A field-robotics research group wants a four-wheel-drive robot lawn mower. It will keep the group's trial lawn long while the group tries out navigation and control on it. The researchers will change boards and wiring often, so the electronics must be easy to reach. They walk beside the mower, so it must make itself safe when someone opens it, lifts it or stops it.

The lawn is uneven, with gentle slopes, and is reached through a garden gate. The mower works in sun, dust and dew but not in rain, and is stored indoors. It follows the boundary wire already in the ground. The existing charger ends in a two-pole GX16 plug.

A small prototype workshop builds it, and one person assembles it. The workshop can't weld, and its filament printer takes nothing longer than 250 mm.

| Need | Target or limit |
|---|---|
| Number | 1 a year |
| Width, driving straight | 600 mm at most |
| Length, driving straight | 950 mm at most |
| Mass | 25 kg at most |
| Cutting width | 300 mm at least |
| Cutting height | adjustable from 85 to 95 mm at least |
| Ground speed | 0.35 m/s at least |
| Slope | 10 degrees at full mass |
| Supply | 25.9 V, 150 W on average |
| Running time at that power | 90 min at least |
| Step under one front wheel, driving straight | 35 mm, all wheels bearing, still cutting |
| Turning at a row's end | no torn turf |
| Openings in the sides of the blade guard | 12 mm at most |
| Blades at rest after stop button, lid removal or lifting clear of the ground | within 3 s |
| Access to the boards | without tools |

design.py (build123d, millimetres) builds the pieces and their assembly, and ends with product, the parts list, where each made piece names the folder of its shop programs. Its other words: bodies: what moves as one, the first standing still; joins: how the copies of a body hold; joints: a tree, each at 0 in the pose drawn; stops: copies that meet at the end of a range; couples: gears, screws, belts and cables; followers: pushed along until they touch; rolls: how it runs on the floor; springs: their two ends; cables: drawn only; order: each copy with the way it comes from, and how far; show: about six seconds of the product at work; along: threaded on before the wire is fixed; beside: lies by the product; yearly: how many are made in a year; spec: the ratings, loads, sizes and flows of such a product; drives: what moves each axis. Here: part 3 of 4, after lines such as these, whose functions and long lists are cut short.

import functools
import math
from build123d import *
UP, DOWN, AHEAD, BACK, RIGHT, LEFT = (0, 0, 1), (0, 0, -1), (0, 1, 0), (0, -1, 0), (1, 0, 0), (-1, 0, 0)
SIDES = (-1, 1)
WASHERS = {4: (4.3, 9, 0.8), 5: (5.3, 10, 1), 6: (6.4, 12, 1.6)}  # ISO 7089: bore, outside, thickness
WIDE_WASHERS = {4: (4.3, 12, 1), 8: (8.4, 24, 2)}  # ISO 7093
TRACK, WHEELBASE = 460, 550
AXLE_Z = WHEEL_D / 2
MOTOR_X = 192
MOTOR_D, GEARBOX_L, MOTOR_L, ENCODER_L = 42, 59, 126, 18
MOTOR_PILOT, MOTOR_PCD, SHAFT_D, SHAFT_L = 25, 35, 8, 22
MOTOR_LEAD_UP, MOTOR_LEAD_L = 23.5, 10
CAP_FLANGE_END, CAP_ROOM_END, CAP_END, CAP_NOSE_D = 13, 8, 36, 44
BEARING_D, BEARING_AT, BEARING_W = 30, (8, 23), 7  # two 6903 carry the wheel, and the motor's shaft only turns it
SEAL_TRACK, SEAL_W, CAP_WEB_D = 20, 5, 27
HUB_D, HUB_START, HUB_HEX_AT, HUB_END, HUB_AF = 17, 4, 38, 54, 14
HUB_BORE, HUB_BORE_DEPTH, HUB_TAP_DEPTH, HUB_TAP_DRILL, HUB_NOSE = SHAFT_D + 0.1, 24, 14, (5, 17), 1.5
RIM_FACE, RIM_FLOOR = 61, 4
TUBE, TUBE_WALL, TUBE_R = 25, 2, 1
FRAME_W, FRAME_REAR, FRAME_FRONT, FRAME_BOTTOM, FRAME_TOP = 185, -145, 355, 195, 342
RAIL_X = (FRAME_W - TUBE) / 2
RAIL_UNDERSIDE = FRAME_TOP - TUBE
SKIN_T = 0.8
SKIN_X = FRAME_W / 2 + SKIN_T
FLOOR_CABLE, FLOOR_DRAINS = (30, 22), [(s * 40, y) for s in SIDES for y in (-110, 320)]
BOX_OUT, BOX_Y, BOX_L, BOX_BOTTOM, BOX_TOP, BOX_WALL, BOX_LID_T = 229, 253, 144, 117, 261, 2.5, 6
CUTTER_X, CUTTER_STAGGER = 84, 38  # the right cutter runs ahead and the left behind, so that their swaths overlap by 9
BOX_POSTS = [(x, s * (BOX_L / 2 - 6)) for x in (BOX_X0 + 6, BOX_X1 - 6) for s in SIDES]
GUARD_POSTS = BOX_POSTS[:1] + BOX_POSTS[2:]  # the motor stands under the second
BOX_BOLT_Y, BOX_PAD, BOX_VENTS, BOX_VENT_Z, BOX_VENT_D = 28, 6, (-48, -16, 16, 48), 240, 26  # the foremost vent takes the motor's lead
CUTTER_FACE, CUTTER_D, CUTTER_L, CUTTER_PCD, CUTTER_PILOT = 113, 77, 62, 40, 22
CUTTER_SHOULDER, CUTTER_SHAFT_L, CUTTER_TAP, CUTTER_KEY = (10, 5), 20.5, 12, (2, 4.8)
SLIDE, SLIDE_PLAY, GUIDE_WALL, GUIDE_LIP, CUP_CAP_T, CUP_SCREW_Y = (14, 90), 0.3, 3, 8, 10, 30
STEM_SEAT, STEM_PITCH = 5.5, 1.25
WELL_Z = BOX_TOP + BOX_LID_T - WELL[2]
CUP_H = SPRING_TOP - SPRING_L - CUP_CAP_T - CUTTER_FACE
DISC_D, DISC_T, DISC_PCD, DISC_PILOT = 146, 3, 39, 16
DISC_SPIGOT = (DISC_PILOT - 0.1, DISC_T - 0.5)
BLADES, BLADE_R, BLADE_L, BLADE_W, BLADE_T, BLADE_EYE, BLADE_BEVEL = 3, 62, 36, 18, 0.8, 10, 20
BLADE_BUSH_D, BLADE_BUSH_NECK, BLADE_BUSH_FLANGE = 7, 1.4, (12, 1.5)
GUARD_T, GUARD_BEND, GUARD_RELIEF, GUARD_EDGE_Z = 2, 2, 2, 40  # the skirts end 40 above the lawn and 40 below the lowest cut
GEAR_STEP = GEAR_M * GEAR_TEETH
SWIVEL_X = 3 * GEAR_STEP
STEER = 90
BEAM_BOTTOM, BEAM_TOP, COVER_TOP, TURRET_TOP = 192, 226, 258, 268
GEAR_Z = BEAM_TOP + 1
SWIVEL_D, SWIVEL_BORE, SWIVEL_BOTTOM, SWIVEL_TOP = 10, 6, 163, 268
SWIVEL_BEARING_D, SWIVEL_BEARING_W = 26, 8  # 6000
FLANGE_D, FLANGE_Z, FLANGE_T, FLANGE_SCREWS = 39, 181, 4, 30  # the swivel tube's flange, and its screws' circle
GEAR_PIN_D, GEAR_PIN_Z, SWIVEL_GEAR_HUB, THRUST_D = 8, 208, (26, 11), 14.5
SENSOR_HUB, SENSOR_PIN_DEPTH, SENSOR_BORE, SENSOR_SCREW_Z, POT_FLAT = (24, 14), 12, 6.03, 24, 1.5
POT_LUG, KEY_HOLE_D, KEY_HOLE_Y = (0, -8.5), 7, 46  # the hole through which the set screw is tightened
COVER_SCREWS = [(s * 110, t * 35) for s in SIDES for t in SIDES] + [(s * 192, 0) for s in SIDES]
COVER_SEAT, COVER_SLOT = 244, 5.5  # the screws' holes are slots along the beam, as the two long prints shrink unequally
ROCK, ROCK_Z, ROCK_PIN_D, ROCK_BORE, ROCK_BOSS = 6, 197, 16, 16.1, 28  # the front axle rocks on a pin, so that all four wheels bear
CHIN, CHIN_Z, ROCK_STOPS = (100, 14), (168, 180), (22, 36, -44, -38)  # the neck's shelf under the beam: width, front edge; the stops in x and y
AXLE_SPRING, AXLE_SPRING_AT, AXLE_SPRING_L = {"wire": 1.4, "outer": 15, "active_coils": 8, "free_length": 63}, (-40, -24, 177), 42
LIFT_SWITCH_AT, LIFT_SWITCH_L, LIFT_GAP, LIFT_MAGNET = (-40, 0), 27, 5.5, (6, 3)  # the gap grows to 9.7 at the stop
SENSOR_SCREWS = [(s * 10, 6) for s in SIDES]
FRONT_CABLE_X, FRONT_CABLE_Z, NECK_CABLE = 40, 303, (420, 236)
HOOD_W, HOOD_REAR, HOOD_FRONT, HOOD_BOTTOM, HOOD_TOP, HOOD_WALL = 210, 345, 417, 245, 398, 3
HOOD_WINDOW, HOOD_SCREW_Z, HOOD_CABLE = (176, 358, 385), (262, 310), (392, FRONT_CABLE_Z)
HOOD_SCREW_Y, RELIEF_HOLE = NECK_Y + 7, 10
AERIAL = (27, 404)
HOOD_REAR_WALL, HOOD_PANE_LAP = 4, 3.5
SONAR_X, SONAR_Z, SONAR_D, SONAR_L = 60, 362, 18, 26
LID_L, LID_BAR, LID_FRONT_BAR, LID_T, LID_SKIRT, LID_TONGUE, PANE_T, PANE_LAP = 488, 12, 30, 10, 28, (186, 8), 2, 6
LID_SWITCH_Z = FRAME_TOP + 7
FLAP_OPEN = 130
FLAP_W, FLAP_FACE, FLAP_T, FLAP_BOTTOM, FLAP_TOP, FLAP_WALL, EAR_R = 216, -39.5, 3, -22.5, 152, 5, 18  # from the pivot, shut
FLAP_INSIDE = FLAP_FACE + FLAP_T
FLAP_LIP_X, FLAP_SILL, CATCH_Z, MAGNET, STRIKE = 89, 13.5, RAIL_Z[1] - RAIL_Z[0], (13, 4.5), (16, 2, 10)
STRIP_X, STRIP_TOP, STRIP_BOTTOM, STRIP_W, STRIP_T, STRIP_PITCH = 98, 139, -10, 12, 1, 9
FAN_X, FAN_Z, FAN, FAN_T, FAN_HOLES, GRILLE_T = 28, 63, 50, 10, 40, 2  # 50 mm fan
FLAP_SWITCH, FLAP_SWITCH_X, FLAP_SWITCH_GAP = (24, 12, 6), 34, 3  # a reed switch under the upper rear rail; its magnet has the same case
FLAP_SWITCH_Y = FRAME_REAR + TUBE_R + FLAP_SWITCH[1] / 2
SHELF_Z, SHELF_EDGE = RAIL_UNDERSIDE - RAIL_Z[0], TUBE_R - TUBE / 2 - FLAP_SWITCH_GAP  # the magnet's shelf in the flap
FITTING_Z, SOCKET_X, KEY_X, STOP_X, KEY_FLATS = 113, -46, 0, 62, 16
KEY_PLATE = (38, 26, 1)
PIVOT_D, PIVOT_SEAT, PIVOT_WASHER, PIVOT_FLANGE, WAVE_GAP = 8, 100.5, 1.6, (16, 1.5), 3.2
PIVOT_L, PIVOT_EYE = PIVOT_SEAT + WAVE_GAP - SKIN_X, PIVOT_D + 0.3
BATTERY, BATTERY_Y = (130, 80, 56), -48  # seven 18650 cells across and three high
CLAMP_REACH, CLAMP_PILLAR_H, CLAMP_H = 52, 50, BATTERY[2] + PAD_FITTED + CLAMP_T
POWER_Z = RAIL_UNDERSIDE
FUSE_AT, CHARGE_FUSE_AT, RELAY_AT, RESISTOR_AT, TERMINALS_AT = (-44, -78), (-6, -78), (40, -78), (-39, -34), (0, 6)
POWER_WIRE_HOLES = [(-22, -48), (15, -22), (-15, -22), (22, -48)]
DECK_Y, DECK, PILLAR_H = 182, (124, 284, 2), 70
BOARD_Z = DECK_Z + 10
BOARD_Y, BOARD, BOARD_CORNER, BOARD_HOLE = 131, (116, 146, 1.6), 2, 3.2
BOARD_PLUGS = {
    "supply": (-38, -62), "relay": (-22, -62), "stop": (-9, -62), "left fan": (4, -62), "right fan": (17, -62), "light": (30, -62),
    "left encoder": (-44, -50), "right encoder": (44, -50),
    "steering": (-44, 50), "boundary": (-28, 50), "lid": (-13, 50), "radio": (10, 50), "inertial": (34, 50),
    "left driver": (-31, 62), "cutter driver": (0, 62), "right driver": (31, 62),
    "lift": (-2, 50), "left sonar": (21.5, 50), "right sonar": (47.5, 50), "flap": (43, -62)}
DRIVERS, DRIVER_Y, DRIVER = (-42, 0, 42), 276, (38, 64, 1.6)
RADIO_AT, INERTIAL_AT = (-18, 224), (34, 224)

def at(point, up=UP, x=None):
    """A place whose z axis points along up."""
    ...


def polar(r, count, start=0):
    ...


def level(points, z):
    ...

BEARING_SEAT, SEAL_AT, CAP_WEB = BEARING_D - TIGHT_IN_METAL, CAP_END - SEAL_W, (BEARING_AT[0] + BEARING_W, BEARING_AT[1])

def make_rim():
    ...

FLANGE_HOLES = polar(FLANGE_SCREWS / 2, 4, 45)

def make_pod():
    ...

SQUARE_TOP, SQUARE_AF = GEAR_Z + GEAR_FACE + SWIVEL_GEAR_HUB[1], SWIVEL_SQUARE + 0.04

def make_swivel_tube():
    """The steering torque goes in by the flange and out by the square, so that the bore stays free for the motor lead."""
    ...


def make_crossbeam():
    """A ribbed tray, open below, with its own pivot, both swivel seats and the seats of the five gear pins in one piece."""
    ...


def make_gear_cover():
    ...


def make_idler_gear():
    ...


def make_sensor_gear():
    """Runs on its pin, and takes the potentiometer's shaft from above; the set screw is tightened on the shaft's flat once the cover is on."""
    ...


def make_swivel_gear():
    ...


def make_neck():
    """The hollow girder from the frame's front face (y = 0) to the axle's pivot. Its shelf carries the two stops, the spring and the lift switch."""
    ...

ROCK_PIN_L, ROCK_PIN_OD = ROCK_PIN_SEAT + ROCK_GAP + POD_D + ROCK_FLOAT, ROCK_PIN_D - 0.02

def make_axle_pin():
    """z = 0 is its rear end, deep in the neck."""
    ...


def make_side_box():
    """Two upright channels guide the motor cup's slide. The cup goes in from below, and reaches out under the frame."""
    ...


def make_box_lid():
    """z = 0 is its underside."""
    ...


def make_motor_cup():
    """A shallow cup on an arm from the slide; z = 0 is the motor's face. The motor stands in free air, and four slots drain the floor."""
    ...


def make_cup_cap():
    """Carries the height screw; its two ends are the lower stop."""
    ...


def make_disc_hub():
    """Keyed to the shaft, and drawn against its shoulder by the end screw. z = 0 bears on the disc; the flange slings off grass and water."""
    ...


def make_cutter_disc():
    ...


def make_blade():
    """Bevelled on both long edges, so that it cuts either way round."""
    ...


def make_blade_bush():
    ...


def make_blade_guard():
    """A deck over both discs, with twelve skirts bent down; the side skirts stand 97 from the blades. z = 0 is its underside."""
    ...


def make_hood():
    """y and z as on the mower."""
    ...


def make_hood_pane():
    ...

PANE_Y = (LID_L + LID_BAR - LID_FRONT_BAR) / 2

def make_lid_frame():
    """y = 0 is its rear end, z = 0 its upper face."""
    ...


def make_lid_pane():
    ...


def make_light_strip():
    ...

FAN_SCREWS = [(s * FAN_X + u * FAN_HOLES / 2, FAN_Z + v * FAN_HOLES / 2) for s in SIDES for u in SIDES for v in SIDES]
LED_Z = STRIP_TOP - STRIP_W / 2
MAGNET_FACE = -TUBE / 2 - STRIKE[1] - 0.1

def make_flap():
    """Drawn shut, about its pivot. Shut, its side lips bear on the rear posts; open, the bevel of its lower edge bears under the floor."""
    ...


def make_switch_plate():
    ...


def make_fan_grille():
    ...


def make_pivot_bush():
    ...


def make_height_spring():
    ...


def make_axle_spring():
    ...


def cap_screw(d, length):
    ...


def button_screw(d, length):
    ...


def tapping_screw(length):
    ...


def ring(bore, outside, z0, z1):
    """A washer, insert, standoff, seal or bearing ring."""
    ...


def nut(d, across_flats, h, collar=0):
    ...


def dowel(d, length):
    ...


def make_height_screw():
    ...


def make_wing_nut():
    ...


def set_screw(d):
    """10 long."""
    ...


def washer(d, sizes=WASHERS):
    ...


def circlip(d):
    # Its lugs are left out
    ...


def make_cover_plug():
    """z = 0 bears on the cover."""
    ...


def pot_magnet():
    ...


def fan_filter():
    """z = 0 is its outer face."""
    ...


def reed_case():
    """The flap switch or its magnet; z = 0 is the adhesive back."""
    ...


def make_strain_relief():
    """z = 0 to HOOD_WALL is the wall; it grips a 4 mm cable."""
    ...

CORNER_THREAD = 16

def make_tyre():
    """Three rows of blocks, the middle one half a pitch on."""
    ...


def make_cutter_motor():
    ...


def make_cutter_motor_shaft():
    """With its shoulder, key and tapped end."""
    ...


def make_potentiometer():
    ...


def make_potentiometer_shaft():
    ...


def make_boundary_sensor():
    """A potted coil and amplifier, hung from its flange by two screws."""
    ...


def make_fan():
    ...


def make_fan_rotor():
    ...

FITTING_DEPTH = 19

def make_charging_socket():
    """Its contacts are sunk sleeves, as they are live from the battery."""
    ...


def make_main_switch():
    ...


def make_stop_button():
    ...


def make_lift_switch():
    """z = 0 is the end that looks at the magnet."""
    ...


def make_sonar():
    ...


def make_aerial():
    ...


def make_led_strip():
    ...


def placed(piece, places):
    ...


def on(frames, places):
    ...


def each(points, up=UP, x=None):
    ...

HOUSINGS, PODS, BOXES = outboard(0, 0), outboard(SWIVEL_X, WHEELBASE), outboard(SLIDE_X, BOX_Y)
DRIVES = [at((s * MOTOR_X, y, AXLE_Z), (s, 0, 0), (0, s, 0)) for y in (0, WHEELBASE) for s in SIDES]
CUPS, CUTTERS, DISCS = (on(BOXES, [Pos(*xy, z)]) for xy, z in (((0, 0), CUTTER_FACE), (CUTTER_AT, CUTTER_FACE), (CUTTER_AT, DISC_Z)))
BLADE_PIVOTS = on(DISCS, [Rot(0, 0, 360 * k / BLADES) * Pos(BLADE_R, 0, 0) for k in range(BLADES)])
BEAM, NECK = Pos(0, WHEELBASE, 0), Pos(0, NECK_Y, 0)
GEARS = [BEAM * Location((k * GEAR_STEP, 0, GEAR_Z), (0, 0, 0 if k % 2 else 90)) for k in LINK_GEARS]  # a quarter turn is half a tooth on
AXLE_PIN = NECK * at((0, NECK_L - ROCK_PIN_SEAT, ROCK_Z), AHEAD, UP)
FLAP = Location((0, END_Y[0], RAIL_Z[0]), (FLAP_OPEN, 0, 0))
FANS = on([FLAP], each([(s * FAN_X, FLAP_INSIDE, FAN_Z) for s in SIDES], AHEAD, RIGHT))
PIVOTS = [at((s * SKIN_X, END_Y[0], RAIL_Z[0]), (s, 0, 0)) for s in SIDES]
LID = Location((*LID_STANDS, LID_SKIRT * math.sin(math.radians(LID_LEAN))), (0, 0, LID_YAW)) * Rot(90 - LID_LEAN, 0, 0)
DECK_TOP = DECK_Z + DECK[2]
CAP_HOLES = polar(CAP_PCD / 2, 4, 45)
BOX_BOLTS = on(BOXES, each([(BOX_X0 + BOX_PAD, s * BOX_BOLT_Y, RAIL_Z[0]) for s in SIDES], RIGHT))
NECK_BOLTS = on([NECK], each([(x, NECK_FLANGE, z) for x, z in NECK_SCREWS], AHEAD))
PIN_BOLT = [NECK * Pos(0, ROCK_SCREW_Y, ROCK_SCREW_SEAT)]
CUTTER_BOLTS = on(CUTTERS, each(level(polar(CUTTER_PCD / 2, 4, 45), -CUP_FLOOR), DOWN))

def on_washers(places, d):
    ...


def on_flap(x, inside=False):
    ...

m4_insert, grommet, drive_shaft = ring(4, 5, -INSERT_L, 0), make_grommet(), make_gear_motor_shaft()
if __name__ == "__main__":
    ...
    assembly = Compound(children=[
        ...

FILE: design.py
        *placed(ring(SEAL_TRACK, BEARING_D, SEAL_AT, CAP_END), DRIVES),  # Lip seal
        *placed(m4_insert, on(DRIVES, each(level(CAP_HOLES, 0)))),  # Cap insert
        *placed(cap_screw(4, 20), on(DRIVES, each(level(CAP_HOLES, CAP_FLANGE_END)))),  # Cap screw
        *placed(make_rim(), DRIVES),  # Rim
        *placed(make_tyre(), DRIVES),  # Tyre
        *placed(washer(6), on(DRIVES, [Pos(0, 0, HUB_END + RIM_FLOOR)])),  # Wheel washer
        *placed(button_screw(6, 16), on(DRIVES, [Pos(0, 0, HUB_END + RIM_FLOOR + WASHERS[6][2])])),  # Wheel screw

        NECK * make_neck(),  # Neck-1
        *placed(washer(6), NECK_BOLTS),  # Neck washer
        *placed(cap_screw(6, 25), on_washers(NECK_BOLTS, 6)),  # Neck screw
        AXLE_PIN * make_axle_pin(),  # Axle pin-1
        *placed(washer(5), PIN_BOLT),  # Pin washer
        *placed(cap_screw(5, 25), on_washers(PIN_BOLT, 5)),  # Pin screw
        AXLE_PIN * Pos(0, 0, ROCK_PIN_L) * washer(8, WIDE_WASHERS),  # Beam washer-1
        AXLE_PIN * Pos(0, 0, ROCK_PIN_L + WIDE_WASHERS[8][2]) * button_screw(8, 16),  # Beam bolt-1
        BEAM * Pos(*AXLE_SPRING_AT) * make_axle_spring(),  # Axle spring-1
        BEAM * Pos(*LIFT_SWITCH_AT, BEAM_BOTTOM - LIFT_GAP) * make_lift_switch(),  # Lift switch-1
        *placed(nut(8, 13, 4), on([BEAM], [at((*LIFT_SWITCH_AT, CHIN_Z[1])), at((*LIFT_SWITCH_AT, CHIN_Z[0]), DOWN)])),  # Lift switch nut
        BEAM * Pos(*LIFT_SWITCH_AT, BEAM_BOTTOM) * dowel(*LIFT_MAGNET),  # Lift magnet-1
        BEAM * make_crossbeam(),  # Crossbeam-1
        *placed(ring(15.7, SWIVEL_BEARING_D, 0, SWIVEL_BEARING_W), on(PODS, [Pos(0, 0, BEAM_BOTTOM), Pos(0, 0, BEAM_TOP - SWIVEL_BEARING_W)])),  # Swivel bearing outer ring
        *placed(ring(SWIVEL_D, 15.1, 0, SWIVEL_BEARING_W), on(PODS, [Pos(0, 0, BEAM_BOTTOM), Pos(0, 0, BEAM_TOP - SWIVEL_BEARING_W)])),  # Swivel bearing inner ring
        *placed(make_pod(), PODS),  # Pod
        *placed(make_swivel_tube(), PODS),  # Swivel tube
        *placed(ring(SWIVEL_BORE - 1, SWIVEL_BORE - 0.1, SWIVEL_BOTTOM - 1, SWIVEL_TOP + 2), PODS),  # Cable sleeve
        *placed(m4_insert, on(PODS, each(level(FLANGE_HOLES, FLANGE_Z)))),  # Pod insert
        *placed(cap_screw(4, 12), on(PODS, each(level(FLANGE_HOLES, FLANGE_Z + FLANGE_T)))),  # Pod screw
        *placed(make_swivel_gear(), on(PODS, [Pos(0, 0, GEAR_Z)])),  # Swivel gear
        *placed(circlip(8), on(PODS, [Pos(0, 0, SQUARE_TOP)])),  # Gear circlip
        *placed(dowel(GEAR_PIN_D, 30), on(GEARS, [Pos(0, 0, GEAR_PIN_Z - GEAR_Z)])),  # Gear pin
        *placed(make_idler_gear(), GEARS[:2] + GEARS[3:]),  # Idler gear
        GEARS[2] * make_sensor_gear(),  # Sensor gear-1
        GEARS[2] * at((POT_FLAT + 10, 0, SENSOR_SCREW_Z), RIGHT) * set_screw(4),  # Sensor set screw-1
        BEAM * make_gear_cover(),  # Gear cover-1
        BEAM * at((0, KEY_HOLE_Y, GEAR_Z + SENSOR_SCREW_Z), AHEAD) * make_cover_plug(),  # Cover plug-1
        *placed(m4_insert, on([BEAM], each(level(COVER_SCREWS, BEAM_TOP)))),  # Cover insert
        *placed(cap_screw(4, 25), on([BEAM], each(level(COVER_SCREWS, COVER_SEAT)))),  # Cover screw
        BEAM * Pos(0, 0, TURRET_TOP) * make_potentiometer(),  # Potentiometer-1
        GEARS[2] * Pos(0, 0, TURRET_TOP - GEAR_Z) * make_potentiometer_shaft(),  # Potentiometer shaft-1
        BEAM * at((0, 0, TURRET_TOP - 3), DOWN) * nut(10, 16, 5),  # Potentiometer nut-1
        BEAM * Pos(0, SENSOR_SCREWS[0][1], CHIN_Z[0]) * make_boundary_sensor(),  # Boundary sensor-1
        *placed(tapping_screw(13), on([BEAM], each(level(SENSOR_SCREWS, CHIN_Z[0] - 3), DOWN))),  # Sensor screw

        *placed(make_side_box(), BOXES),  # Side box
        *placed(washer(5), BOX_BOLTS),  # Box washer
        *placed(cap_screw(5, 20), on_washers(BOX_BOLTS, 5)),  # Box bolt
        *placed(make_box_lid(), on(BOXES, [Pos(0, 0, BOX_TOP)])),  # Box lid
        *placed(tapping_screw(16), on(BOXES, each(level(BOX_POSTS, BOX_TOP + BOX_LID_T)))),  # Box lid screw
        *placed(make_motor_cup(), CUPS),  # Motor cup
        *placed(make_cutter_motor(), CUTTERS),  # Cutter motor
        *placed(make_cutter_motor_shaft(), CUTTERS),  # Cutter motor shaft
        *placed(washer(4), CUTTER_BOLTS),  # Cutter motor washer
        *placed(cap_screw(4, 12), on_washers(CUTTER_BOLTS, 4)),  # Cutter motor screw
        *placed(make_cup_cap(), on(CUPS, [Pos(0, 0, CUP_H)])),  # Cup cap
        *placed(tapping_screw(16), on(CUPS, each([(0, s * CUP_SCREW_Y, CUP_H + CUP_CAP_T - 4) for s in SIDES]))),  # Cup screw
        *placed(make_height_screw(), on(CUPS, [at((0, 0, CUP_H + STEM_SEAT), DOWN, RIGHT)])),  # Height screw
        *placed(nut(8, 13, 4), on(CUPS, [Pos(0, 0, CUP_H + CUP_CAP_T)])),  # Height screw nut
        *placed(make_height_spring(), on(CUPS, [Pos(0, 0, CUP_H + CUP_CAP_T)])),  # Height spring
        *placed(ring(8.4, 16, 0, 1.6), on(BOXES, [Pos(0, 0, WELL_Z)])),  # Wing nut washer
        *placed(make_wing_nut(), on(BOXES, [Pos(0, 0, WELL_Z + 1.6)])),  # Wing nut
        *placed(make_disc_hub(), on(DISCS, [Pos(0, 0, DISC_T)])),  # Disc hub
        *placed(washer(4, WIDE_WASHERS), on(DISCS, [at((0, 0, DISC_T - DISC_SPIGOT[1]), DOWN)])),  # Hub washer
        *placed(button_screw(4, 12), on(DISCS, [at((0, 0, DISC_T - DISC_SPIGOT[1] - WIDE_WASHERS[4][2]), DOWN)])),  # Hub screw
        *placed(make_cutter_disc(), DISCS),  # Cutter disc
        *placed(button_screw(4, 10), on(DISCS, each(level(polar(DISC_PCD / 2, BLADES, 60), 0), DOWN))),  # Disc screw
        *placed(make_blade(), on(BLADE_PIVOTS, [Pos(0, 0, 0.1 - BLADE_BUSH_NECK)])),  # Blade
        *placed(make_blade_bush(), on(BLADE_PIVOTS, [at((0, 0, 0), DOWN)])),  # Blade bush
        *placed(button_screw(4, 12), on(BLADE_PIVOTS, [at((0, 0, -BLADE_BUSH_NECK - BLADE_BUSH_FLANGE[1]), DOWN)])),  # Blade screw
        *placed(nut(4, 7, 3.2, 1.8), on(BLADE_PIVOTS, [Pos(0, 0, DISC_T)])),  # Blade nut
        Pos(0, BOX_Y, BOX_BOTTOM - GUARD_T) * make_blade_guard(),  # Blade guard-1
        *placed(tapping_screw(13), on(BOXES, each(level(GUARD_POSTS, BOX_BOTTOM - GUARD_T), DOWN))),  # Guard screw

        Pos(0, 0, 0) * make_hood(),  # Hood-1
        at((0, HOOD_REAR + HOOD_REAR_WALL, sum(HOOD_WINDOW[1:]) / 2), AHEAD, RIGHT) * make_hood_pane(),  # Hood pane-1
        *placed(make_sonar(), each([(s * SONAR_X, HOOD_FRONT, SONAR_Z) for s in SIDES], AHEAD, RIGHT)),  # Sonar
        *placed(nut(SONAR_D, 24, 4), each([(s * SONAR_X, HOOD_FRONT - HOOD_WALL, SONAR_Z) for s in SIDES], BACK, RIGHT)),  # Sonar nut
        *placed(make_strain_relief(), [at((s * (HOOD_W / 2 - HOOD_WALL), *HOOD_CABLE), (s, 0, 0)) for s in SIDES] + [at((0, HOOD_FRONT - HOOD_WALL, HOOD_CABLE[1]), AHEAD)]),  # Strain relief
        *placed(tapping_screw(19), [at((s * (HOOD_W / 2 - 4), HOOD_SCREW_Y, z), (s, 0, 0)) for s in SIDES for z in HOOD_SCREW_Z]),  # Hood screw
        Pos(*AERIAL, HOOD_TOP) * make_aerial(),  # Aerial-1
        at((*AERIAL, HOOD_TOP - HOOD_WALL), DOWN) * nut(6, 8, 2),  # Aerial nut-1

        FLAP * make_flap(),  # Flap-1
        FLAP * at((0, FLAP_FACE + STRIP_T, 0), BACK, RIGHT) * make_light_strip(),  # Light strip-1
        FLAP * at((0, FLAP_INSIDE, LED_Z), AHEAD, RIGHT) * make_led_strip(),  # LED strip-1
        *placed(make_fan(), FANS),  # Fan
        *placed(make_fan_rotor(), FANS),  # Fan rotor
        *placed(fan_filter(), on([FLAP], each([(s * FAN_X, FLAP_FACE, FAN_Z) for s in SIDES], BACK, RIGHT))),  # Fan filter
        *placed(make_fan_grille(), on([FLAP], each([(s * FAN_X, FLAP_FACE, FAN_Z) for s in SIDES], BACK, RIGHT))),  # Fan grille
        *placed(button_screw(4, 20), on([FLAP], each([(x, FLAP_FACE - GRILLE_T, z) for x, z in FAN_SCREWS], BACK))),  # Fan screw
        *placed(nut(4, 7, 3.2, 1.8), on([FLAP], each([(x, FLAP_INSIDE + FAN_T, z) for x, z in FAN_SCREWS], AHEAD))),  # Fan nut
        on_flap(SOCKET_X) * make_charging_socket(),  # Charging socket-1
        on_flap(SOCKET_X, True) * nut(16, 19, 3),  # Socket nut-1
        on_flap(KEY_X) * make_switch_plate(),  # Switch plate-1
        on_flap(KEY_X) * Pos(0, 0, KEY_PLATE[2]) * make_main_switch(),  # Main switch-1
        on_flap(KEY_X, True) * nut(19, 22, 3),  # Switch nut-1
        on_flap(STOP_X) * make_stop_button(),  # Stop button-1
        on_flap(STOP_X, True) * nut(12, 14, 3),  # Button nut-1
        *placed(pot_magnet(), on([FLAP], each([(s * RAIL_X, MAGNET_FACE, CATCH_Z) for s in SIDES], BACK))),  # Flap magnet
        Pos(FLAP_SWITCH_X, FLAP_SWITCH_Y, RAIL_UNDERSIDE) * reed_case(),  # Flap switch-1
        FLAP * Pos(FLAP_SWITCH_X, SHELF_EDGE - FLAP_SWITCH[1] / 2, SHELF_Z) * reed_case(),  # Switch magnet-1
        *placed(ring(8.4, 16, 0, PIVOT_WASHER), PIVOTS),  # Friction washer
        *placed(ring(10, 14, 0, WAVE_GAP), on(PIVOTS, [Pos(0, 0, PIVOT_SEAT - SKIN_X)])),  # Wave washer
        *placed(make_pivot_bush(), PIVOTS),  # Pivot bush
        *placed(button_screw(6, 25), on(PIVOTS, [Pos(0, 0, PIVOT_L + PIVOT_FLANGE[1])])),  # Pivot screw

        LID * make_lid_frame(),  # Lid frame-1
        LID * Pos(0, PANE_Y, -PANE_T) * make_lid_pane(),  # Lid pane-1
    ])


# Wiring
#
# Rail          Source                                      Volts          Current
# fused         7S3P pack, through the 20 A fuse            25.9 (29.4)    20 A; the charging socket joins here, through its own 5 A fuse
# switched      key switch, through its own 2 A fuse        25.9           0.4 A; feeds the main board, which has a 1 A fuse, and through it the relay's coil
# drives        relay contact, from the fused rail          25.9           20 A; the controller reads each motor's current, and limits each wheel to 3 A and each cutter to 4 A;
#                                                                          one cutter at a time takes 9 A to run up, and a wheel that stays over 1.1 A is slowed
# logic         step-down converters on the main board      5 and 3.3      1 A each
#
# The ways of each rail are bridged on the terminal block (WAYS).
#
# Load                          Driver or input                            Cable
# left wheel motors, 2          left driver                                2 x 0.75 mm2 each; the front one through its swivel tube
# right wheel motors, 2         right driver                               the same
# cutter motors, 2              middle driver                              2 x 0.75 mm2 each, with a loop for the height
# drivers, 3                    drives rail; plugs J14 to J16              two wires of 1.5 mm2, and 8 signal cores, two of them for the motors' currents
# rear encoders, 2              plugs J7 and J8                            4 cores
# steering potentiometer        plug J9                                    3 cores
# boundary sensor               plug J10                                   3 cores, through the neck
# sonars, 2                     plugs J18 and J19                          3 cores; the mower turns away from an echo, and from a jump in the wheels' current
# radio, inertial unit          plugs J12 and J13                          three wires, 4 cores; the aerial is on the radio's coaxial lead. J12 alone carries 5 V, and is a JST PH,
#                                                                          which the XH plugs of the 3.3 V sensors don't fit
# fans, light                   transistors on plugs J4 to J6              two wires each
# relay coil                    transistor on plug J2                      2 cores; in series with the stop button (J3), the lid switch (J11) and the flap switch (J20), so that each cuts
#                                                                          all drives; these three and J17 are latching JST XA, which no load's XH plug fits
# lift switch                   plug J17                                   2 cores, through the neck; it opens when the spring or the ground tips the front axle to its stop.
#                                                                          A gate on the board then holds the cutters' bridges shorted, whatever the controller asks;
#                                                                          the controller backs the mower off, and drops the relay if the switch stays open for 3 s
# brake resistor                the relay's rest contact                   it loads the dead drives rail, so that the motors brake through the drivers' diodes;
#                                                                          the discs stop in under 2 s
#
# A sheathed cable of several cores is drawn as one, without its plugs

WAYS = {"minus": (-35, -25), "drives": (-15, -5), "switched": (5,), "fused": (15, 25, 35)}  # along x
TAG, TAG_Z = FLAP_FACE + FITTING_DEPTH - 2, FITTING_Z - 1.5
HANG_Z, LOWER_ENTRY, UPPER_ENTRY, TERMINAL_FRONT, TERMINAL_REAR = POWER_Z - 12, POWER_Z - 14, POWER_Z - 8, TERMINALS_AT[1] + 10, TERMINALS_AT[1] - 10
BATTERY_TOP, OVER_BATTERY = FRAME_BOTTOM + BATTERY[2], 270
LEAD_Z, UNDER_NECK, PAIR = AXLE_Z + MOTOR_LEAD_UP, 158, (-0.8, 0.8)

def cable(d, colour, *corners):
    """A cable along straight runs with rounded corners. A corner is (x, y, z), with its body's name in front if that isn't the frame,
    and behind it the length over which it rounds off, if that is limited."""
    owners = [c[0] if isinstance(c[0], str) else "frame" for c in corners]
    numbers = [c[1:] if isinstance(c[0], str) else c for c in corners]
    points = [Vector(c[:3]) for c in numbers]
    runs = [b - a for a, b in zip(points, points[1:])]
    room = [run.length * (0.98 if k in (0, len(runs) - 1) and len(runs) > 1 else 0.5) for k, run in enumerate(runs)]
    stations = [(owners[0], points[0], runs[0])]
    for k in range(1, len(runs)):
        cut = min(room[k - 1], room[k], *numbers[k][3:])
        stations += [(owners[k], points[k] + s * cut * run.normalized(), run) for s, run in zip(SIDES, runs[k - 1:k + 1])]
    stations.append((owners[-1], points[-1], runs[-1]))
    kept = [s for s, after in zip(stations[1:-1], stations[2:]) if min((s[1] - after[1]).length, (s[1] - points[0]).length) > 1]
    return {"d": d, "finish": f"{colour} plastic", "through": [[body, [round(v, 1) for v in p], [round(v, 3) for v in run.normalized()]] for body, p, run in (stations[0], *kept, stations[-1])]}


def flap_point(x, y, z, *rounding):
    return ("flap", *(FLAP * Pos(x, y, z)).position, *rounding)


def down_to(x, y, z, over=303):
    return (x, y, over), (x, y, z)


def plug(name, over=303, aside=0):
    x, y = BOARD_PLUGS[name]
    return down_to(x + aside, BOARD_Y + y, BOARD_Z + BOARD[2] + 1, over)


def up_to_plug(name, aside):
    """From over the battery, up past the deck's rear edge."""
    x = BOARD_PLUGS[name][0] + aside
    return (x, 28, 268), (x, 40, 298), *plug(name, 298, aside)


def fan_loom(name, lane, aside):
    """Over the sill, across the rear opening, and round the relay."""
    u = lane + aside
    return ((u - 16, FRAME_REAR - 10, 232, 5), (u + 44, FRAME_REAR + 22, 288), (u + 62, -104, 288), (u + 62, -50, 274),
            (BOARD_PLUGS[name][0] + aside, -20, 268), *up_to_plug(name, aside))


def driver_terminal(x, over=305):
    return down_to(x, DRIVER_Y + 26, BOARD_Z + 12, over)


def over_the_sill(x, z=232):
    """From the flap, over the lower rail and the battery."""
    return (x, FRAME_REAR - 12, z + 4, 9), (x, FRAME_REAR + 24, z), (x, FRAME_REAR + 34, OVER_BATTERY)


def terminal(x):
    """From over the battery, into the terminal block's rear face."""
    return (x, TERMINAL_REAR - 30, OVER_BATTERY), (x, TERMINAL_REAR - 18, LOWER_ENTRY), (x, TERMINAL_REAR, LOWER_ENTRY)


def over_the_plate(a, b, z):
    return (*a, POWER_Z - 12), (*a, z), (*b, z), (*b, POWER_Z - 12)


def through_the_neck(x):
    y, z = NECK_CABLE
    return (x, y, UNDER_NECK), (x, y, 216), (x, 405, z), (x, 290, z)


FUSE_FRONT, RELAY_FRONT, RESISTOR_FRONT = FUSE_AT[1] + 12, RELAY_AT[1] + 15, RESISTOR_AT[1] + 8
MINUS, DRIVES_PLUS, SWITCHED, FUSED = WAYS.values()

CABLES = [
    cable(3, "red", (-54, -26, BATTERY_TOP), (-54, -26, 275), (-54, -52, HANG_Z), (-54, FUSE_FRONT, HANG_Z)),
    cable(3, "black", (-40, -26, BATTERY_TOP), (-40, -26, 270), *terminal(MINUS[0])[1:]),
    cable(3, "#a01c18", (-34, FUSE_FRONT, HANG_Z), *over_the_plate(*POWER_WIRE_HOLES[:2], 332), (FUSED[0], TERMINAL_REAR, HANG_Z)),
    cable(3, "#c8552a", (FUSED[2], TERMINAL_REAR, LOWER_ENTRY), (FUSED[2], -24, LOWER_ENTRY), (50, -42, 295), (50, RELAY_FRONT, 295)),
    cable(3, "#a01c18", (DRIVES_PLUS[0], TERMINAL_REAR, HANG_Z), *over_the_plate(*POWER_WIRE_HOLES[2:], 337), (30, RELAY_FRONT, HANG_Z)),
    cable(3, "#c8552a", (RELAY_AT[0] - 15, -68, 288), (8, -54, 284), (-34, RESISTOR_AT[1], 278), (-34, RESISTOR_AT[1], POWER_Z - 14)),
    cable(3, "black", (MINUS[0], RESISTOR_FRONT, UPPER_ENTRY), (MINUS[0], TERMINAL_REAR, UPPER_ENTRY)),
    cable(3, "red", (4, FUSE_FRONT, 297), (4, -50, 295), (FUSED[1], -30, 295), (FUSED[1], -18, LOWER_ENTRY), (FUSED[1], TERMINAL_REAR, LOWER_ENTRY)),
    cable(4, "#c8552a", (34, RELAY_FRONT, 286), (34, -44, 284), (-22, -10, 278), (-22, 28, 276), (-22, 42, 300), *plug("relay", 300)),
    *[cable(2.5, colour, (x, TERMINAL_FRONT, LOWER_ENTRY), (x, 34, LOWER_ENTRY), (BOARD_PLUGS["supply"][0] + u, 52, 304), *plug("supply", 304, u))
      for x, u, colour in ((SWITCHED[0], -2, "red"), (MINUS[0], 2, "black"))],
    *[cable(3, colour, (x, TERMINAL_FRONT, z), (x, 50, z), (sway + u, 105, 322), (u - sway / 2, 160, 312), (d + u, 205, 306), *driver_terminal(d + u, 306))
      for ways, u, colour in ((MINUS, -2.5, "black"), (DRIVES_PLUS, 2.5, "#8a2420"))
      for x, z, sway, d in zip((ways[0], ways[1], ways[1]), (UPPER_ENTRY, UPPER_ENTRY, LOWER_ENTRY), (-35, 40, -5), DRIVERS)],
    *[cable(4, "#b8b8c0", (d, DRIVER_Y - 28, BOARD_Z + 9), (d, DRIVER_Y - 28, 301), *plug(name, 301)) for d, name in zip(DRIVERS, ("left driver", "cutter driver", "right driver"))],
    *[cable(1.4, colour, (u - 4, RADIO_AT[1], DECK_TOP + 13), (u - 4, RADIO_AT[1], 298), *plug("radio", 298, u)) for u, colour in ((-2.5, "red"), (0, "#c89a4a"), (2.5, "#4a2c1a"))],
    cable(3, "white", (INERTIAL_AT[0], INERTIAL_AT[1] - 6.5, DECK_TOP + 10), (INERTIAL_AT[0], INERTIAL_AT[1] - 6.5, 298), *plug("inertial", 298)),

    # To the flap: charging socket, key switch, stop button, fans and light
    *[cable(3, "white", flap_point(SOCKET_X + u, TAG, TAG_Z), flap_point(SOCKET_X + u - 8, TAG, 99), flap_point(u - 84, TAG + 2, 76), flap_point(u - 66, TAG + 3, 50),
            flap_point(u - 28, TAG + 6, 32, 9), *over_the_sill(u - 28), *end)
      for u, end in ((-2, terminal(MINUS[1])), (2, ((-16, -108, HANG_Z), (-16, FUSE_AT[1] - 12, HANG_Z))))],
    *[cable(3, "white", flap_point(KEY_X + u, TAG, TAG_Z), flap_point(KEY_X + u + 4, TAG + 1, 100), flap_point(u + 32, TAG + 3, 82), flap_point(u - 18, TAG + 11, 42, 12),
            *over_the_sill(u - 44, 236), *end) for u, end in ((-2, terminal(SWITCHED[0])), (2, ((4, -108, HANG_Z), (4, FUSE_AT[1] - 12, HANG_Z))))],
    cable(2.5, "white", flap_point(STOP_X, TAG, TAG_Z), flap_point(STOP_X - 14, TAG, 96), flap_point(30, TAG + 3, 45, 12), *over_the_sill(8), (-9, 28, 266), (-9, 40, 300), *plug("stop", 300)),
    *[cable(1.4, colour, flap_point(x + u, FLAP_INSIDE + 6, FAN_Z - FAN / 2), flap_point(x + u, FLAP_INSIDE + 12, 31, 6), *fan_loom(name, lane, u))
      for x, name, lane in ((-18, "left fan", -2), (8, "right fan", 2)) for u, colour in zip(PAIR, ("#a88aa0", "#4a3a58"))],
    *[cable(1.4, colour, flap_point(76 + u, FLAP_INSIDE + 1, LED_Z - 5), flap_point(76 + u, FLAP_INSIDE + 1.5, 60),
            flap_point(62 + u, FLAP_INSIDE + 3, 34, 6), *over_the_sill(60 + u), (50 + u, -40, OVER_BATTERY), *up_to_plug("light", u))
      for u, colour in zip(PAIR, ("#1a3a70", "#14284a"))],
    cable(2.5, "white", (FLAP_SWITCH_X + FLAP_SWITCH[0] / 2, FLAP_SWITCH_Y, RAIL_UNDERSIDE - 3), (61, FLAP_SWITCH_Y, RAIL_UNDERSIDE - 3), (61, -112, 304), (61, 40, 300),
          *plug("flap", 290)),  # from the flap switch, past the relay

    # From the front: steering sensor, boundary sensor, lift switch, lid switch and aerial
    cable(4, "#55585c", ("front axle", 0, WHEELBASE - 15, TURRET_TOP + 7), ("front axle", 0, 490, TURRET_TOP + 7), (0, 445, FRONT_CABLE_Z, 22), (0, 392, FRONT_CABLE_Z),
          (3 - FRONT_CABLE_X, 385, FRONT_CABLE_Z), (3 - FRONT_CABLE_X, 330, FRONT_CABLE_Z), (-20, 275, 322), (-44, 238, 307), *plug("steering", 307)),
    cable(3, "#55585c", (-2.5, WHEELBASE + SENSOR_SCREWS[0][1] - 36, UNDER_NECK), *through_the_neck(-2.5), (-80, 250, 244), (-80, 185, 305), *plug("boundary", 305)),
    cable(3, "black", (LIFT_SWITCH_AT[0], WHEELBASE, BEAM_BOTTOM - LIFT_GAP - LIFT_SWITCH_L), (LIFT_SWITCH_AT[0], WHEELBASE, 140), (2.5, 480, UNDER_NECK), *through_the_neck(2.5),
          (80, 250, 244), (80, 190, 310), *plug("lift", 310)),
    cable(2.5, "white", (0, FRAME_FRONT + 16, LID_SWITCH_Z), (0, 398, LID_SWITCH_Z), (FRONT_CABLE_X - 4, 398, FRONT_CABLE_Z), (FRONT_CABLE_X - 4, 330, FRONT_CABLE_Z),
          (18, 280, 324), (-13, 238, 308), *plug("lid", 308)),
    cable(2, "#b8b8c0", (*AERIAL, HOOD_TOP - 9), (*AERIAL, 345), (FRONT_CABLE_X, 390, FRONT_CABLE_Z - 4), (FRONT_CABLE_X, 330, FRONT_CABLE_Z - 4), (26, 290, 318), (-30, 250, 318),
          *down_to(RADIO_AT[0] - 14, RADIO_AT[1], DECK_TOP + 13, 304))]

for s, hand in zip(SIDES, ("left", "right")):
    pod, cup, (gx, gy) = f"{hand} pod", f"{hand} cutting height", FLOOR_CABLE
    socket, grommet_y = (s * (CUTTER_X + 26), BOX_Y + s * CUTTER_STAGGER), BOX_Y + BOX_VENTS[-1]
    CABLES += [
        cable(4, "black", (s * (MOTOR_X - MOTOR_L), 0, LEAD_Z), (s * 48, 0, LEAD_Z + 1), (s * (gx + 2), gy + 1, 162), (s * (gx + 2), gy + 1, 236, 20), (s * 32, 130, 236),
              (s * 75, 175, 245), (s * 75, 255, 303), *driver_terminal(s * (DRIVERS[2] + 12))),
        cable(3, "#b8b8c0", (s * (MOTOR_X - MOTOR_L - ENCODER_L), 0, AXLE_Z), (s * 24, 0, AXLE_Z), (s * (gx - 2.5), gy - 1.5, 152), (s * (gx - 2.5), gy - 1.5, 262),
              (s * 44, 42, 300), *plug(f"{hand} encoder", 300)),
        cable(4, "black", (cup, *socket, CUTTER_FACE + CUTTER_L + 6), (cup, *socket, 200), (s * 120, BOX_Y, 220), (s * 118, grommet_y, BOX_VENT_Z),
              (s * 74, grommet_y, BOX_VENT_Z, 16), (s * 74, grommet_y, 312, 20), *driver_terminal(s * 12, 312)),
        cable(2.5, "#55585c", (s * SONAR_X, HOOD_FRONT - SONAR_L, SONAR_Z), (s * SONAR_X, 374, SONAR_Z), (s * FRONT_CABLE_X, 382, FRONT_CABLE_Z + 4.5),
              (s * FRONT_CABLE_X, 320, FRONT_CABLE_Z + 4.5), (BOARD_PLUGS[f"{hand} sonar"][0], 238, 309), *plug(f"{hand} sonar", 309)),
        cable(4, "#3a3632", (pod, s * (MOTOR_X - MOTOR_L + MOTOR_LEAD_L), WHEELBASE, LEAD_Z), (pod, s * SWIVEL_X, WHEELBASE, LEAD_Z, 13.5), ("front axle", s * SWIVEL_X, WHEELBASE, 300, 30),
              (s * 140, 470, 322), (s * 132, HOOD_CABLE[0], FRONT_CABLE_Z, 24), (s * (FRONT_CABLE_X + 2), HOOD_CABLE[0], FRONT_CABLE_Z, 24), (s * (FRONT_CABLE_X + 2), 336, FRONT_CABLE_Z),
              *driver_terminal(s * (DRIVERS[2] - 12), 304))]


# The product

BLUE, LIGHT_BLUE, PALE, DARK, GREY = "#0b58b8 plastic", "#3c82cc plastic", "#b5b2a2 plastic", "#2b3135 plastic", "#62666a plastic"
SILVER = "#c4c7c8 paint"
ASA, NYLON, ACETAL, ALUMINIUM, TUBING, SHEET_STEEL = "ASA", "PA12", "acetal (POM)", "aluminium 6061-T6", "aluminium 6063-T6", "steel DC01"

MADE = {
    "Left lower rail": (TUBING, "aluminium"), "Right lower rail": (TUBING, "aluminium"), "Left upper rail": (TUBING, "aluminium"),
    "Right upper rail": (TUBING, "aluminium"), "Cross rail": (TUBING, "aluminium"), "Post": (TUBING, "aluminium"),
    "Floor": (SHEET_STEEL, SILVER), "Side skin": (SHEET_STEEL, SILVER), "Front plate": (SHEET_STEEL, SILVER),
    "Battery clamp": (ASA, "black plastic"), "Power plate": ("phenolic laminate", "#bfa78f plastic"), "Cable bar": ("aluminium 5052-H32", "aluminium"),
    "Deck": ("aluminium 5052-H32", "aluminium"), "Main board": ("FR4", "green"),
    "Axle saddle": (ASA, PALE), "Axle channel": ("aluminium 5052-H32", "#b5b6a8 paint"), "Axle housing": (ASA, PALE),
    "Motor plate": (ALUMINIUM, "aluminium"), "Wheel hub": (ALUMINIUM, "aluminium"), "Bearing cap": (ALUMINIUM, "aluminium"), "Rim": ("PETG", GREY),
    "Neck": ("PETG", PALE), "Crossbeam": (NYLON, "#a9a288 plastic"), "Gear cover": (NYLON, "#a9a288 plastic"), "Pod": (ASA, "#a9a288 plastic"),
    "Swivel tube": ("alloy steel 42CrMo4", "zinc steel"), "Swivel gear": (ACETAL, "white plastic"), "Idler gear": (ACETAL, "white plastic"),
    "Sensor gear": (ACETAL, "white plastic"),
    "Side box": (ASA, DARK), "Box lid": (ASA, LIGHT_BLUE), "Motor cup": (ASA, PALE), "Cup cap": (ASA, PALE), "Height spring": ("stainless steel 304", "stainless steel"),
    "Disc hub": (ALUMINIUM, "aluminium"), "Cutter disc": (ALUMINIUM, "aluminium"), "Blade": ("stainless steel 420", "stainless steel"),
    "Blade bush": ("stainless steel 303", "stainless steel"), "Blade guard": ("aluminium 5052-H32", "aluminium"),
    "Hood": (ASA, BLUE), "Flap": (ASA, BLUE), "Light strip": ("acrylic", "#c4d2e0 plastic"), "Fan grille": (ASA, "black plastic"),
    "Pivot bush": ("stainless steel 303", "stainless steel"), "Lid frame": (NYLON, BLUE), "Lid pane": ("acrylic", "clear"),
    "Hood pane": ("acrylic", "clear"), "Switch plate": ("acrylic", "#5a2430 plastic"), "Plate frame": ("aluminium 5052-H32", "aluminium"),
    "Axle pin": ("stainless steel 303", "stainless steel"), "Axle spring": ("stainless steel 304", "stainless steel")}

# Machine screws without a lock nut have a nylon locking patch, which their standard names don't say
STANDARD = {
    "TAPPING 3.5x9.5": ["Floor screw", "Skin screw"], "TAPPING 3.5x16": ["Box lid screw", "Cup screw"], "TAPPING 3.5x19": ["Hood screw"],
    "TAPPING 3.5x13": ["Bar screw", "Sensor screw", "Guard screw"],
    "ISO7380 M3x8": ["Board screw"], "ISO7380 M3x12": ["Power part screw"], "ISO7380 M4x8": ["Pillar screw", "Power plate screw"], "ISO7380 M4x10": ["Channel screw", "Disc screw"],
    "ISO7380 M4x12": ["Blade screw", "Hub screw"], "ISO7380 M4x20": ["Fan screw"], "ISO7380 M6x16": ["Wheel screw"], "ISO7380 M6x25": ["Pivot screw"], "ISO7380 M8x16": ["Beam bolt"],
    "ISO4762 M4x10": ["Motor screw"], "ISO4762 M4x12": ["Cutter motor screw", "Pod screw"], "ISO4762 M4x20": ["Cap screw", "Clamp screw"], "ISO4762 M4x25": ["Cover screw"],
    "ISO4762 M5x20": ["Box bolt"], "ISO4762 M5x25": ["Pin screw"], "ISO4762 M5x45": ["Axle bolt"], "ISO4762 M6x25": ["Neck screw"],
    "ISO4017 M8x60": ["Height screw"], "ISO4026 M4x10": ["Sensor set screw"], "ISO4035 M8": ["Height screw nut"], "ISO4035 M8x1": ["Lift switch nut"],
    "ISO4035 M10x0.75": ["Potentiometer nut"], "ISO10511 M3": ["Power part nut"], "ISO10511 M4": ["Blade nut", "Fan nut"], "NYLON M8": ["Wing nut washer"],
    "ISO7089 M4": ["Cutter motor washer", "Clamp washer"], "ISO7089 M5": ["Axle washer", "Pin washer", "Box washer"], "ISO7089 M6": ["Wheel washer", "Neck washer"],
    "INSERT M4x8": ["Housing insert", "Cap insert", "Cover insert", "Pod insert"], "STANDOFF M3x10": ["Standoff"],
    "ISO2338 8x30": ["Gear pin"], "MAGNET 6x3": ["Lift magnet"],
    "BEARING 6903-2RS": ["Wheel bearing outer ring", "Wheel bearing inner ring"], "BEARING 6000-2RS": ["Swivel bearing outer ring", "Swivel bearing inner ring"]}

COARSE = {3: 0.5, 4: 0.7, 5: 0.8, 6: 1}


def threads(d, points, z0, z1, pitch=None, male=False):
    return [{"male": male, "d": d, "pitch": pitch or COARSE[d], "from": [x, y, z0], "to": [x, y, z1]} for x, y in points]


def unit(name, finish, material, grams, tapped=None):
    return {"bought": name, "finish": finish, "material": material, "grams": grams, **({"threads": tapped} if tapped else {})}


def panel_nut(d, pitch, h):
    return unit(f"panel nut M{d} x {pitch}", "nickel", "brass", round(d * h / 20, 1), threads(d, AXIS, 0, h, pitch))


def spacer(height, grams):
    return unit(f"hexagon spacer M4 x {height}, tapped both ends", "aluminium", "aluminium", grams, threads(4, AXIS, 0, 10) + threads(4, AXIS, height, height - 10))


AXIS = [(0, 0)]
FRONT_MOTOR = "brushed planetary gear motor 42 mm, 24 V 1.1 A, 212:1, 31 rpm, 2.5 N m, 8 mm shaft with 3 mm key"
REAR_MOTOR = FRONT_MOTOR + ", with two-channel Hall encoder"
CUTTER_MOTOR = "brushed DC motor 77 mm with ball bearings, 24 V 2.5 A, 3100 rpm, 0.14 N m, 8 mm shaft with key and M4 end"
POTENTIOMETER, FAN_NAME = "sealed conductive-plastic potentiometer 10k, 1,000,000 cycles", "brushless fan motor with impeller, 50 x 50 x 10, 24 V 1.4 W"
GEARBOX_THREADS = threads(4, polar(MOTOR_PCD / 2, 4), 0, -9)
UNITS = {
    "Threaded corner": unit("three-way plug-in corner with ribbed pegs for 25 x 2 square tube, with M6 insert", "#23272b plastic", "PA6-GF30", 44, threads(6, AXIS, -TUBE / 2, CORNER_THREAD - TUBE / 2)),
    "Rivet nut": unit("blind rivet nut M5", "zinc steel", "steel", 2, threads(5, AXIS, SKIN_T, -12)),
    "Grommet": unit("rubber grommet for a 16 mm hole", "black rubber", "rubber EPDM", 1),
    "Pillar": spacer(PILLAR_H, 10), "Clamp pillar": spacer(CLAMP_PILLAR_H, 7),
    "Tyre": unit("semi-pneumatic block-tread mower tyre 250 x 50", "#2b2c2f rubber", "rubber NR", 560),
    "Wave washer": unit("crest-to-crest wave spring 10 x 14, free height 5, 80 N at 3.2", "stainless steel", "stainless spring steel 301", 1),
    "Friction washer": unit("fibre friction washer 8.4 x 16 x 1.6", "#3a3632 plastic", "phenolic laminate", 0.4),
    "Wing nut": unit("self-locking wing nut M8 with nylon insert", "zinc steel", "steel", 15, threads(8, AXIS, 0, 10.4, STEM_PITCH)),
    "Hub circlip": unit("circlip DIN 471 17 x 1", "blackened steel", "spring steel", 0.8) | {"flexible": True},
    "Gear circlip": unit("circlip DIN 471 8 x 0.8", "blackened steel", "spring steel", 0.2) | {"flexible": True},
    "Hub washer": unit("wide washer ISO 7093 M4", "stainless steel", "stainless steel", 0.8), "Beam washer": unit("wide washer ISO 7093 M8", "stainless steel", "stainless steel", 6),
    "Cover plug": unit("blanking plug for a 7 mm hole", "black rubber", "rubber EPDM", 0.3),
    "Flap magnet": unit("neodymium pot magnet 13 x 4.5, epoxy-coated, 25 N", "black paint", "steel", 4),
    "Strike": unit("steel strike disc 16 x 2 with M6 stud, for pot magnets", "blackened steel", "steel", 5, threads(6, AXIS, 0, -STRIKE[2], male=True)),
    "Strain relief": unit("strain-relief grommet for a 10 mm hole and 4 mm cable", "black rubber", "rubber EPDM", 0.6),
    "Battery pad": unit("self-adhesive foam strip 20 x 3", "black rubber", "foam", 1), "Side pad": unit("self-adhesive foam strip 20 x 3, cut to 14", "black rubber", "foam", 0.2),
    "Cable sleeve": unit("insulating sleeve, bore 5", "black plastic", "PVC", 2),
    "Lip seal": unit("radial shaft lip seal 20 x 30 x 5", "black rubber", "rubber NBR", 4),
    "Rear gear motor": unit(REAR_MOTOR, "zinc steel", "steel", 620, GEARBOX_THREADS), "Rear motor shaft": unit(REAR_MOTOR, "steel", "steel", 15),
    "Front gear motor": unit(FRONT_MOTOR, "zinc steel", "steel", 600, GEARBOX_THREADS), "Front motor shaft": unit(FRONT_MOTOR, "steel", "steel", 15),
    "Cutter motor": unit(CUTTER_MOTOR, "zinc steel", "steel", 800, threads(4, polar(CUTTER_PCD / 2, 4, 45), 0, 9)),
    "Cutter motor shaft": unit(CUTTER_MOTOR, "steel", "steel", 35, threads(4, AXIS, -CUTTER_SHAFT_L, CUTTER_TAP - CUTTER_SHAFT_L)),
    "Potentiometer": unit(POTENTIOMETER, "black plastic", "PBT", 16, threads(10, AXIS, 0, -8, 0.75, True)), "Potentiometer shaft": unit(POTENTIOMETER, "steel", "stainless steel", 6),
    "Fan": unit(FAN_NAME, "black plastic", "PBT", 13), "Fan rotor": unit(FAN_NAME, "#34363a plastic", "PBT", 5),
    "Fan filter": unit("rimmed filter disc 50 x 1.5 of stainless wire cloth, 0.1 mm openings", "stainless steel", "stainless steel", 4),
    "Flap switch": unit("self-adhesive reed door switch 24 x 12 x 6, closes within 8 of its magnet and opens at 12, 100 V 0.5 A", "black plastic", "ABS", 4),
    "Switch magnet": unit("self-adhesive magnet in a 24 x 12 x 6 case, for the reed door switch", "black plastic", "ABS", 5),
    "Boundary sensor": unit("potted boundary-wire sensor, 100 mH coil with amplifier, 3.3 V", "black plastic", "ABS", 25),
    "Battery": unit("lithium-ion battery pack 7S3P 25.9 V 10 Ah with protection board, thermistor and XT60 plug", "#15161a plastic", "PVC", 1150),
    "Fuse holder": unit("blade fuse holder with fuse 20 A 58 V", "#d8d2c4 plastic", "PA6", 25),
    "Charge fuse holder": unit("two-way blade fuse holder with common feed, fuses 5 A and 2 A 58 V", "#d8d2c4 plastic", "PA6", 30),
    "Brake resistor": unit("aluminium-housed resistor 0.47 ohm 25 W", "#b8963c paint", "aluminium", 14),
    "Relay": unit("flange-mount power relay, coil 24 V 1.6 W, changeover contact 30 A", "#5a2a22 plastic", "PBT", 40),
    "Terminal block": unit("lever terminal block with jumpers, 8 ways of 4 wires, 30 A", "#d8d2c4 plastic", "PA6", 55),
    "Motor driver": unit("dual H-bridge motor driver module 6 to 36 V, 2 x 10 A, with a current output for each bridge", "#7a1f1f plastic", "FR4", 35),
    "Radio receiver": unit("radio-control receiver 2.4 GHz, 5 V", "black plastic", "ABS", 12),
    "Inertial unit": unit("inertial measurement module with compass, I2C, 3.3 V", "#1d3f8f plastic", "FR4", 4),
    "LED strip": unit("self-adhesive LED strip, red, 24 V 1.5 W, 176 long", "#4a78b4 plastic", "silicone", 5),
    "Aerial": unit("stub aerial 2.4 GHz with bulkhead thread", "black plastic", "ABS", 5, threads(6, AXIS, 0, -9, 0.75, True)), "Aerial nut": panel_nut(6, 0.75, 2),
    "Lid switch": unit("plunger door switch, closes after 1.5 of 8 mm, 30 V 1 A", "black plastic", "PBT", 3, threads(7, AXIS, 0, -10, 0.75, True)), "Lid switch nut": panel_nut(7, 0.75, 2),
    "Lift switch": unit("sealed reed switch M8 x 1, closes within 7 of its magnet and opens at 9, 30 V 0.5 A", "black plastic", "PA6-GF30", 6, threads(8, AXIS, 0, -LIFT_SWITCH_L, 1, True)),
    "Sonar": unit("sealed ultrasonic distance sensor M18, 0.1 to 1.5 m, pulse output, 3.3 V", "black plastic", "PBT", 15, threads(SONAR_D, AXIS, 0, 6 - SONAR_L, 1, True)),
    "Sonar nut": panel_nut(SONAR_D, 1, 4),
    "Charging socket": unit("panel socket GX16, 2 female poles, 7 A", "chrome", "zinc", 10, threads(16, AXIS, 0, -13, 1, True)), "Socket nut": panel_nut(16, 1, 3),
    "Main switch": unit("short-body key switch 19 mm, double-D bush, 19 deep with its sleeved tags, 30 V 4 A", "chrome", "zinc", 25, threads(19, AXIS, 0, -13, 1, True)), "Switch nut": panel_nut(19, 1, 3),
    "Stop button": unit("latching stop button 12 mm, normally closed, 36 V 2 A", "#2a2d38 plastic", "PBT", 6, threads(12, AXIS, 0, -13, 0.75, True)), "Button nut": panel_nut(12, 0.75, 3)}

PIECES = {name: {"folder": name.lower().replace(" ", "_"), "material": material, "finish": finish} for name, (material, finish) in MADE.items()}
PIECES |= {name: {"bought": size} for size, names in STANDARD.items() for name in names} | UNITS
PIECES["Wheel hub"]["threads"] = threads(6, AXIS, HUB_END, HUB_END - HUB_TAP_DEPTH)


def some(name, *numbers):
    return [f"{name}-{n}" for n in numbers]


def every(name, count):
    return some(name, *range(1, count + 1))


def set_of(name, k, count):
    """The k-th set of so many copies."""
    return some(name, *range((k - 1) * count + 1, k * count + 1))


def numbered(k, *names):
    return [f"{name}-{k}" for name in names]


def joined(copies, host, how):
    return [[copy, host, how] for copy in copies]


def put(copies, way=None, travel=40):
    return {"put": [copies] if isinstance(copies, str) else copies, **({"from": list(way), "travel": travel} if way else {})}


def group(name, *steps):
    return {"group": name, "steps": list(steps)}


def hinge(name, base, point, axis, **more):
    return {"name": name, "type": "hinge", "on": base, "moves": name, "at": list(point), "axis": list(axis), **more}


def along(place, way):
    """A piece's own direction, as it lies in the product."""
    return tuple((place * Pos(way)).position - place.position)


HANDS = ((1, "left", LEFT), (2, "right", RIGHT))
WHEELS = [(k + 2 * front, f"{hand} {'front' if front else 'rear'} wheel", out, f"{hand} pod" if front else "frame",
           numbered(k, *(("Front gear motor", "Front motor shaft") if front else ("Rear gear motor", "Rear motor shaft")))) for front in (0, 1) for k, hand, out in HANDS]
GEAR_TRAIN = ["Swivel gear-1", "Idler gear-1", "Idler gear-2", "Sensor gear-1", "Idler gear-3", "Idler gear-4", "Swivel gear-2"]
GEAR_JOINTS = ["left pod", "first idler", "second idler", "sensor gear", "third idler", "fourth idler", "right pod"]
FLAP_OUT, FLAP_IN = along(FLAP, BACK), along(FLAP, AHEAD)
FITTINGS, FITTING_NUTS = numbered(1, "Charging socket", "Main switch", "Stop button"), numbered(1, "Socket nut", "Switch nut", "Button nut")

bodies, joints, joins, couples, followers, stops, drives, springs = {"frame": []}, [], [], [], [], [], [], []

# Frame: each corner's pegs are pressed into a cross rail, a long rail and a post; the screwed skins and plates keep them in
CORNERS = every("Threaded corner", 8)
for n, corner in enumerate(CORNERS):
    side, end, top = n % 2, n // 2 % 2, n // 4
    rail = f"{('Left', 'Right')[side]} {('lower', 'upper')[top]} rail-1"
    joins += [[corner, tube_copy, "press"] for tube_copy in (f"Cross rail-{n // 2 + 1}", rail, f"Post-{n % 4 + 1}")]
joins += joined(some("Rivet nut", 1, 2, 5, 6), "Left lower rail-1", "crimp") + joined(some("Rivet nut", 3, 4, 7, 8), "Right lower rail-1", "crimp")
joins += [[grommet_copy, sheet, "snap"] for grommet_copy, sheet in zip(every("Grommet", 7), ["Floor-1"] * 2 + every("Side skin", 2) + ["Front plate-1"] * 3)]
joins += joined(every("Standoff", 16), "Deck-1", "press") + joined(numbered(1, "Radio receiver", "Inertial unit"), "Deck-1", "glue")  # on double-sided tape
joins += joined(every("Strain relief", 3), "Hood-1", "snap") + joined(["Battery pad-1", *every("Side pad", 2)], "Battery clamp-1", "glue")
joins += [["Side pad-3", "Left lower rail-1", "glue"], ["Side pad-4", "Right lower rail-1", "glue"], ["Flap switch-1", "Cross rail-3", "glue"]]
joins += joined(every("Cover insert", 6) + every("Gear pin", 5) + every("Swivel bearing outer ring", 4), "Crossbeam-1", "press")
joins += joined([*numbered(1, "Light strip", "LED strip", "Switch magnet"), *every("Flap magnet", 2)], "Flap-1", "glue")
joins += [["Lid pane-1", "Lid frame-1", "glue"], ["Hood pane-1", "Hood-1", "glue"], ["Lift magnet-1", "Crossbeam-1", "glue"], ["Cover plug-1", "Gear cover-1", "press"]]

# The front axle rocks with the ground. Off the ground, its spring tips it to a stop, and the magnet leaves the lift switch.
bodies["front axle"] = [*numbered(1, "Crossbeam", "Lift magnet", "Gear cover", "Cover plug", "Potentiometer", "Potentiometer nut"),
                        *every("Swivel bearing outer ring", 4), *every("Gear pin", 5), *every("Cover insert", 6), *every("Cover screw", 6)]
joints.append(hinge("front axle", "frame", (0, WHEELBASE, ROCK_Z), AHEAD, range=[-ROCK, ROCK], holds_by="load"))
stops += [{"joint": "front axle", "at": s * ROCK, "between": ["Crossbeam-1", "Neck-1"]} for s in SIDES]
SPRING_FOOT = (BEAM * Pos(*AXLE_SPRING_AT)).position
springs.append({"copy": "Axle spring-1", "from": ["frame", list(SPRING_FOOT)], "to": ["front axle", list(SPRING_FOOT + Vector(UP) * AXLE_SPRING_L)]})

# Steering: no motor. The front wheels' traction swings the pods, and the seven gears keep them parallel.
for n, (name, gear) in enumerate(zip(GEAR_JOINTS, GEAR_TRAIN)):
    bodies[name] = [gear]
    joints.append(hinge(name, "front axle", ((n - 3) * GEAR_STEP, WHEELBASE, GEAR_Z), UP, **({"range": [-STEER, STEER]} if "pod" in name else {}), **({} if n else {"holds_by": "load"})))
    if n:
        couples.append({"follows": name, "drive": GEAR_JOINTS[n - 1], "ratio": -1, "between": [gear, GEAR_TRAIN[n - 1]]})
bodies["sensor gear"] += numbered(1, "Potentiometer shaft", "Sensor set screw")
stops += [{"joint": "left pod", "at": s * STEER, "between": ["Pod-1", "Crossbeam-1"]} for s in SIDES]

for k, name, out, base, (motor, shaft) in WHEELS:
    inner_rings, outer_rings = (set_of(f"Wheel bearing {word} ring", k, 2) for word in ("inner", "outer"))
    bodies[name] = [shaft, *inner_rings, *numbered(k, "Wheel hub", "Hub circlip", "Rim", "Tyre", "Wheel washer", "Wheel screw")]
    if k > 2:
        bodies[base] += [motor, *outer_rings, *numbered(k, "Motor plate", "Bearing cap", "Lip seal"),
                         *set_of("Motor screw", k, 4), *set_of("Cap insert", k, 4), *set_of("Cap screw", k, 4)]
    joints.append(hinge(name, base, (out[0] * TRACK / 2, DRIVES[k - 1].position.Y, AXLE_Z), LEFT))
    drives.append({"joint": name, "by": [motor, shaft], "rated": 2.5, "peak": 7, "speed": 186})
    joins += joined([*outer_rings, f"Lip seal-{k}"], f"Bearing cap-{k}", "press") + joined(inner_rings, f"Wheel hub-{k}", "press") + [[f"Hub circlip-{k}", f"Wheel hub-{k}", "snap"]]
    joins += joined(set_of("Cap insert", k, 4), f"Pod-{k - 2}" if k > 2 else f"Axle housing-{k}", "press") + [[f"Tyre-{k}", f"Rim-{k}", "glue"]]

# The magnets hold the flap shut, and with it the lid.
bodies["flap"] = [*numbered(1, "Flap", "Light strip", "LED strip", "Switch plate", "Switch magnet"), *FITTINGS, *FITTING_NUTS, *every("Flap magnet", 2),
                  *every("Fan", 2), *every("Fan filter", 2), *every("Fan grille", 2), *every("Fan screw", 8), *every("Fan nut", 8)]
joints.append(hinge("flap", "frame", FLAP.position, RIGHT, range=[-FLAP_OPEN, 0], holds_by=["Wave washer-1", "Flap-1"]))
stops += [{"joint": "flap", "at": 0, "between": ["Flap-1", "Floor-1"]}, {"joint": "flap", "at": -FLAP_OPEN, "between": ["Flap-1", "Post-1"]}]
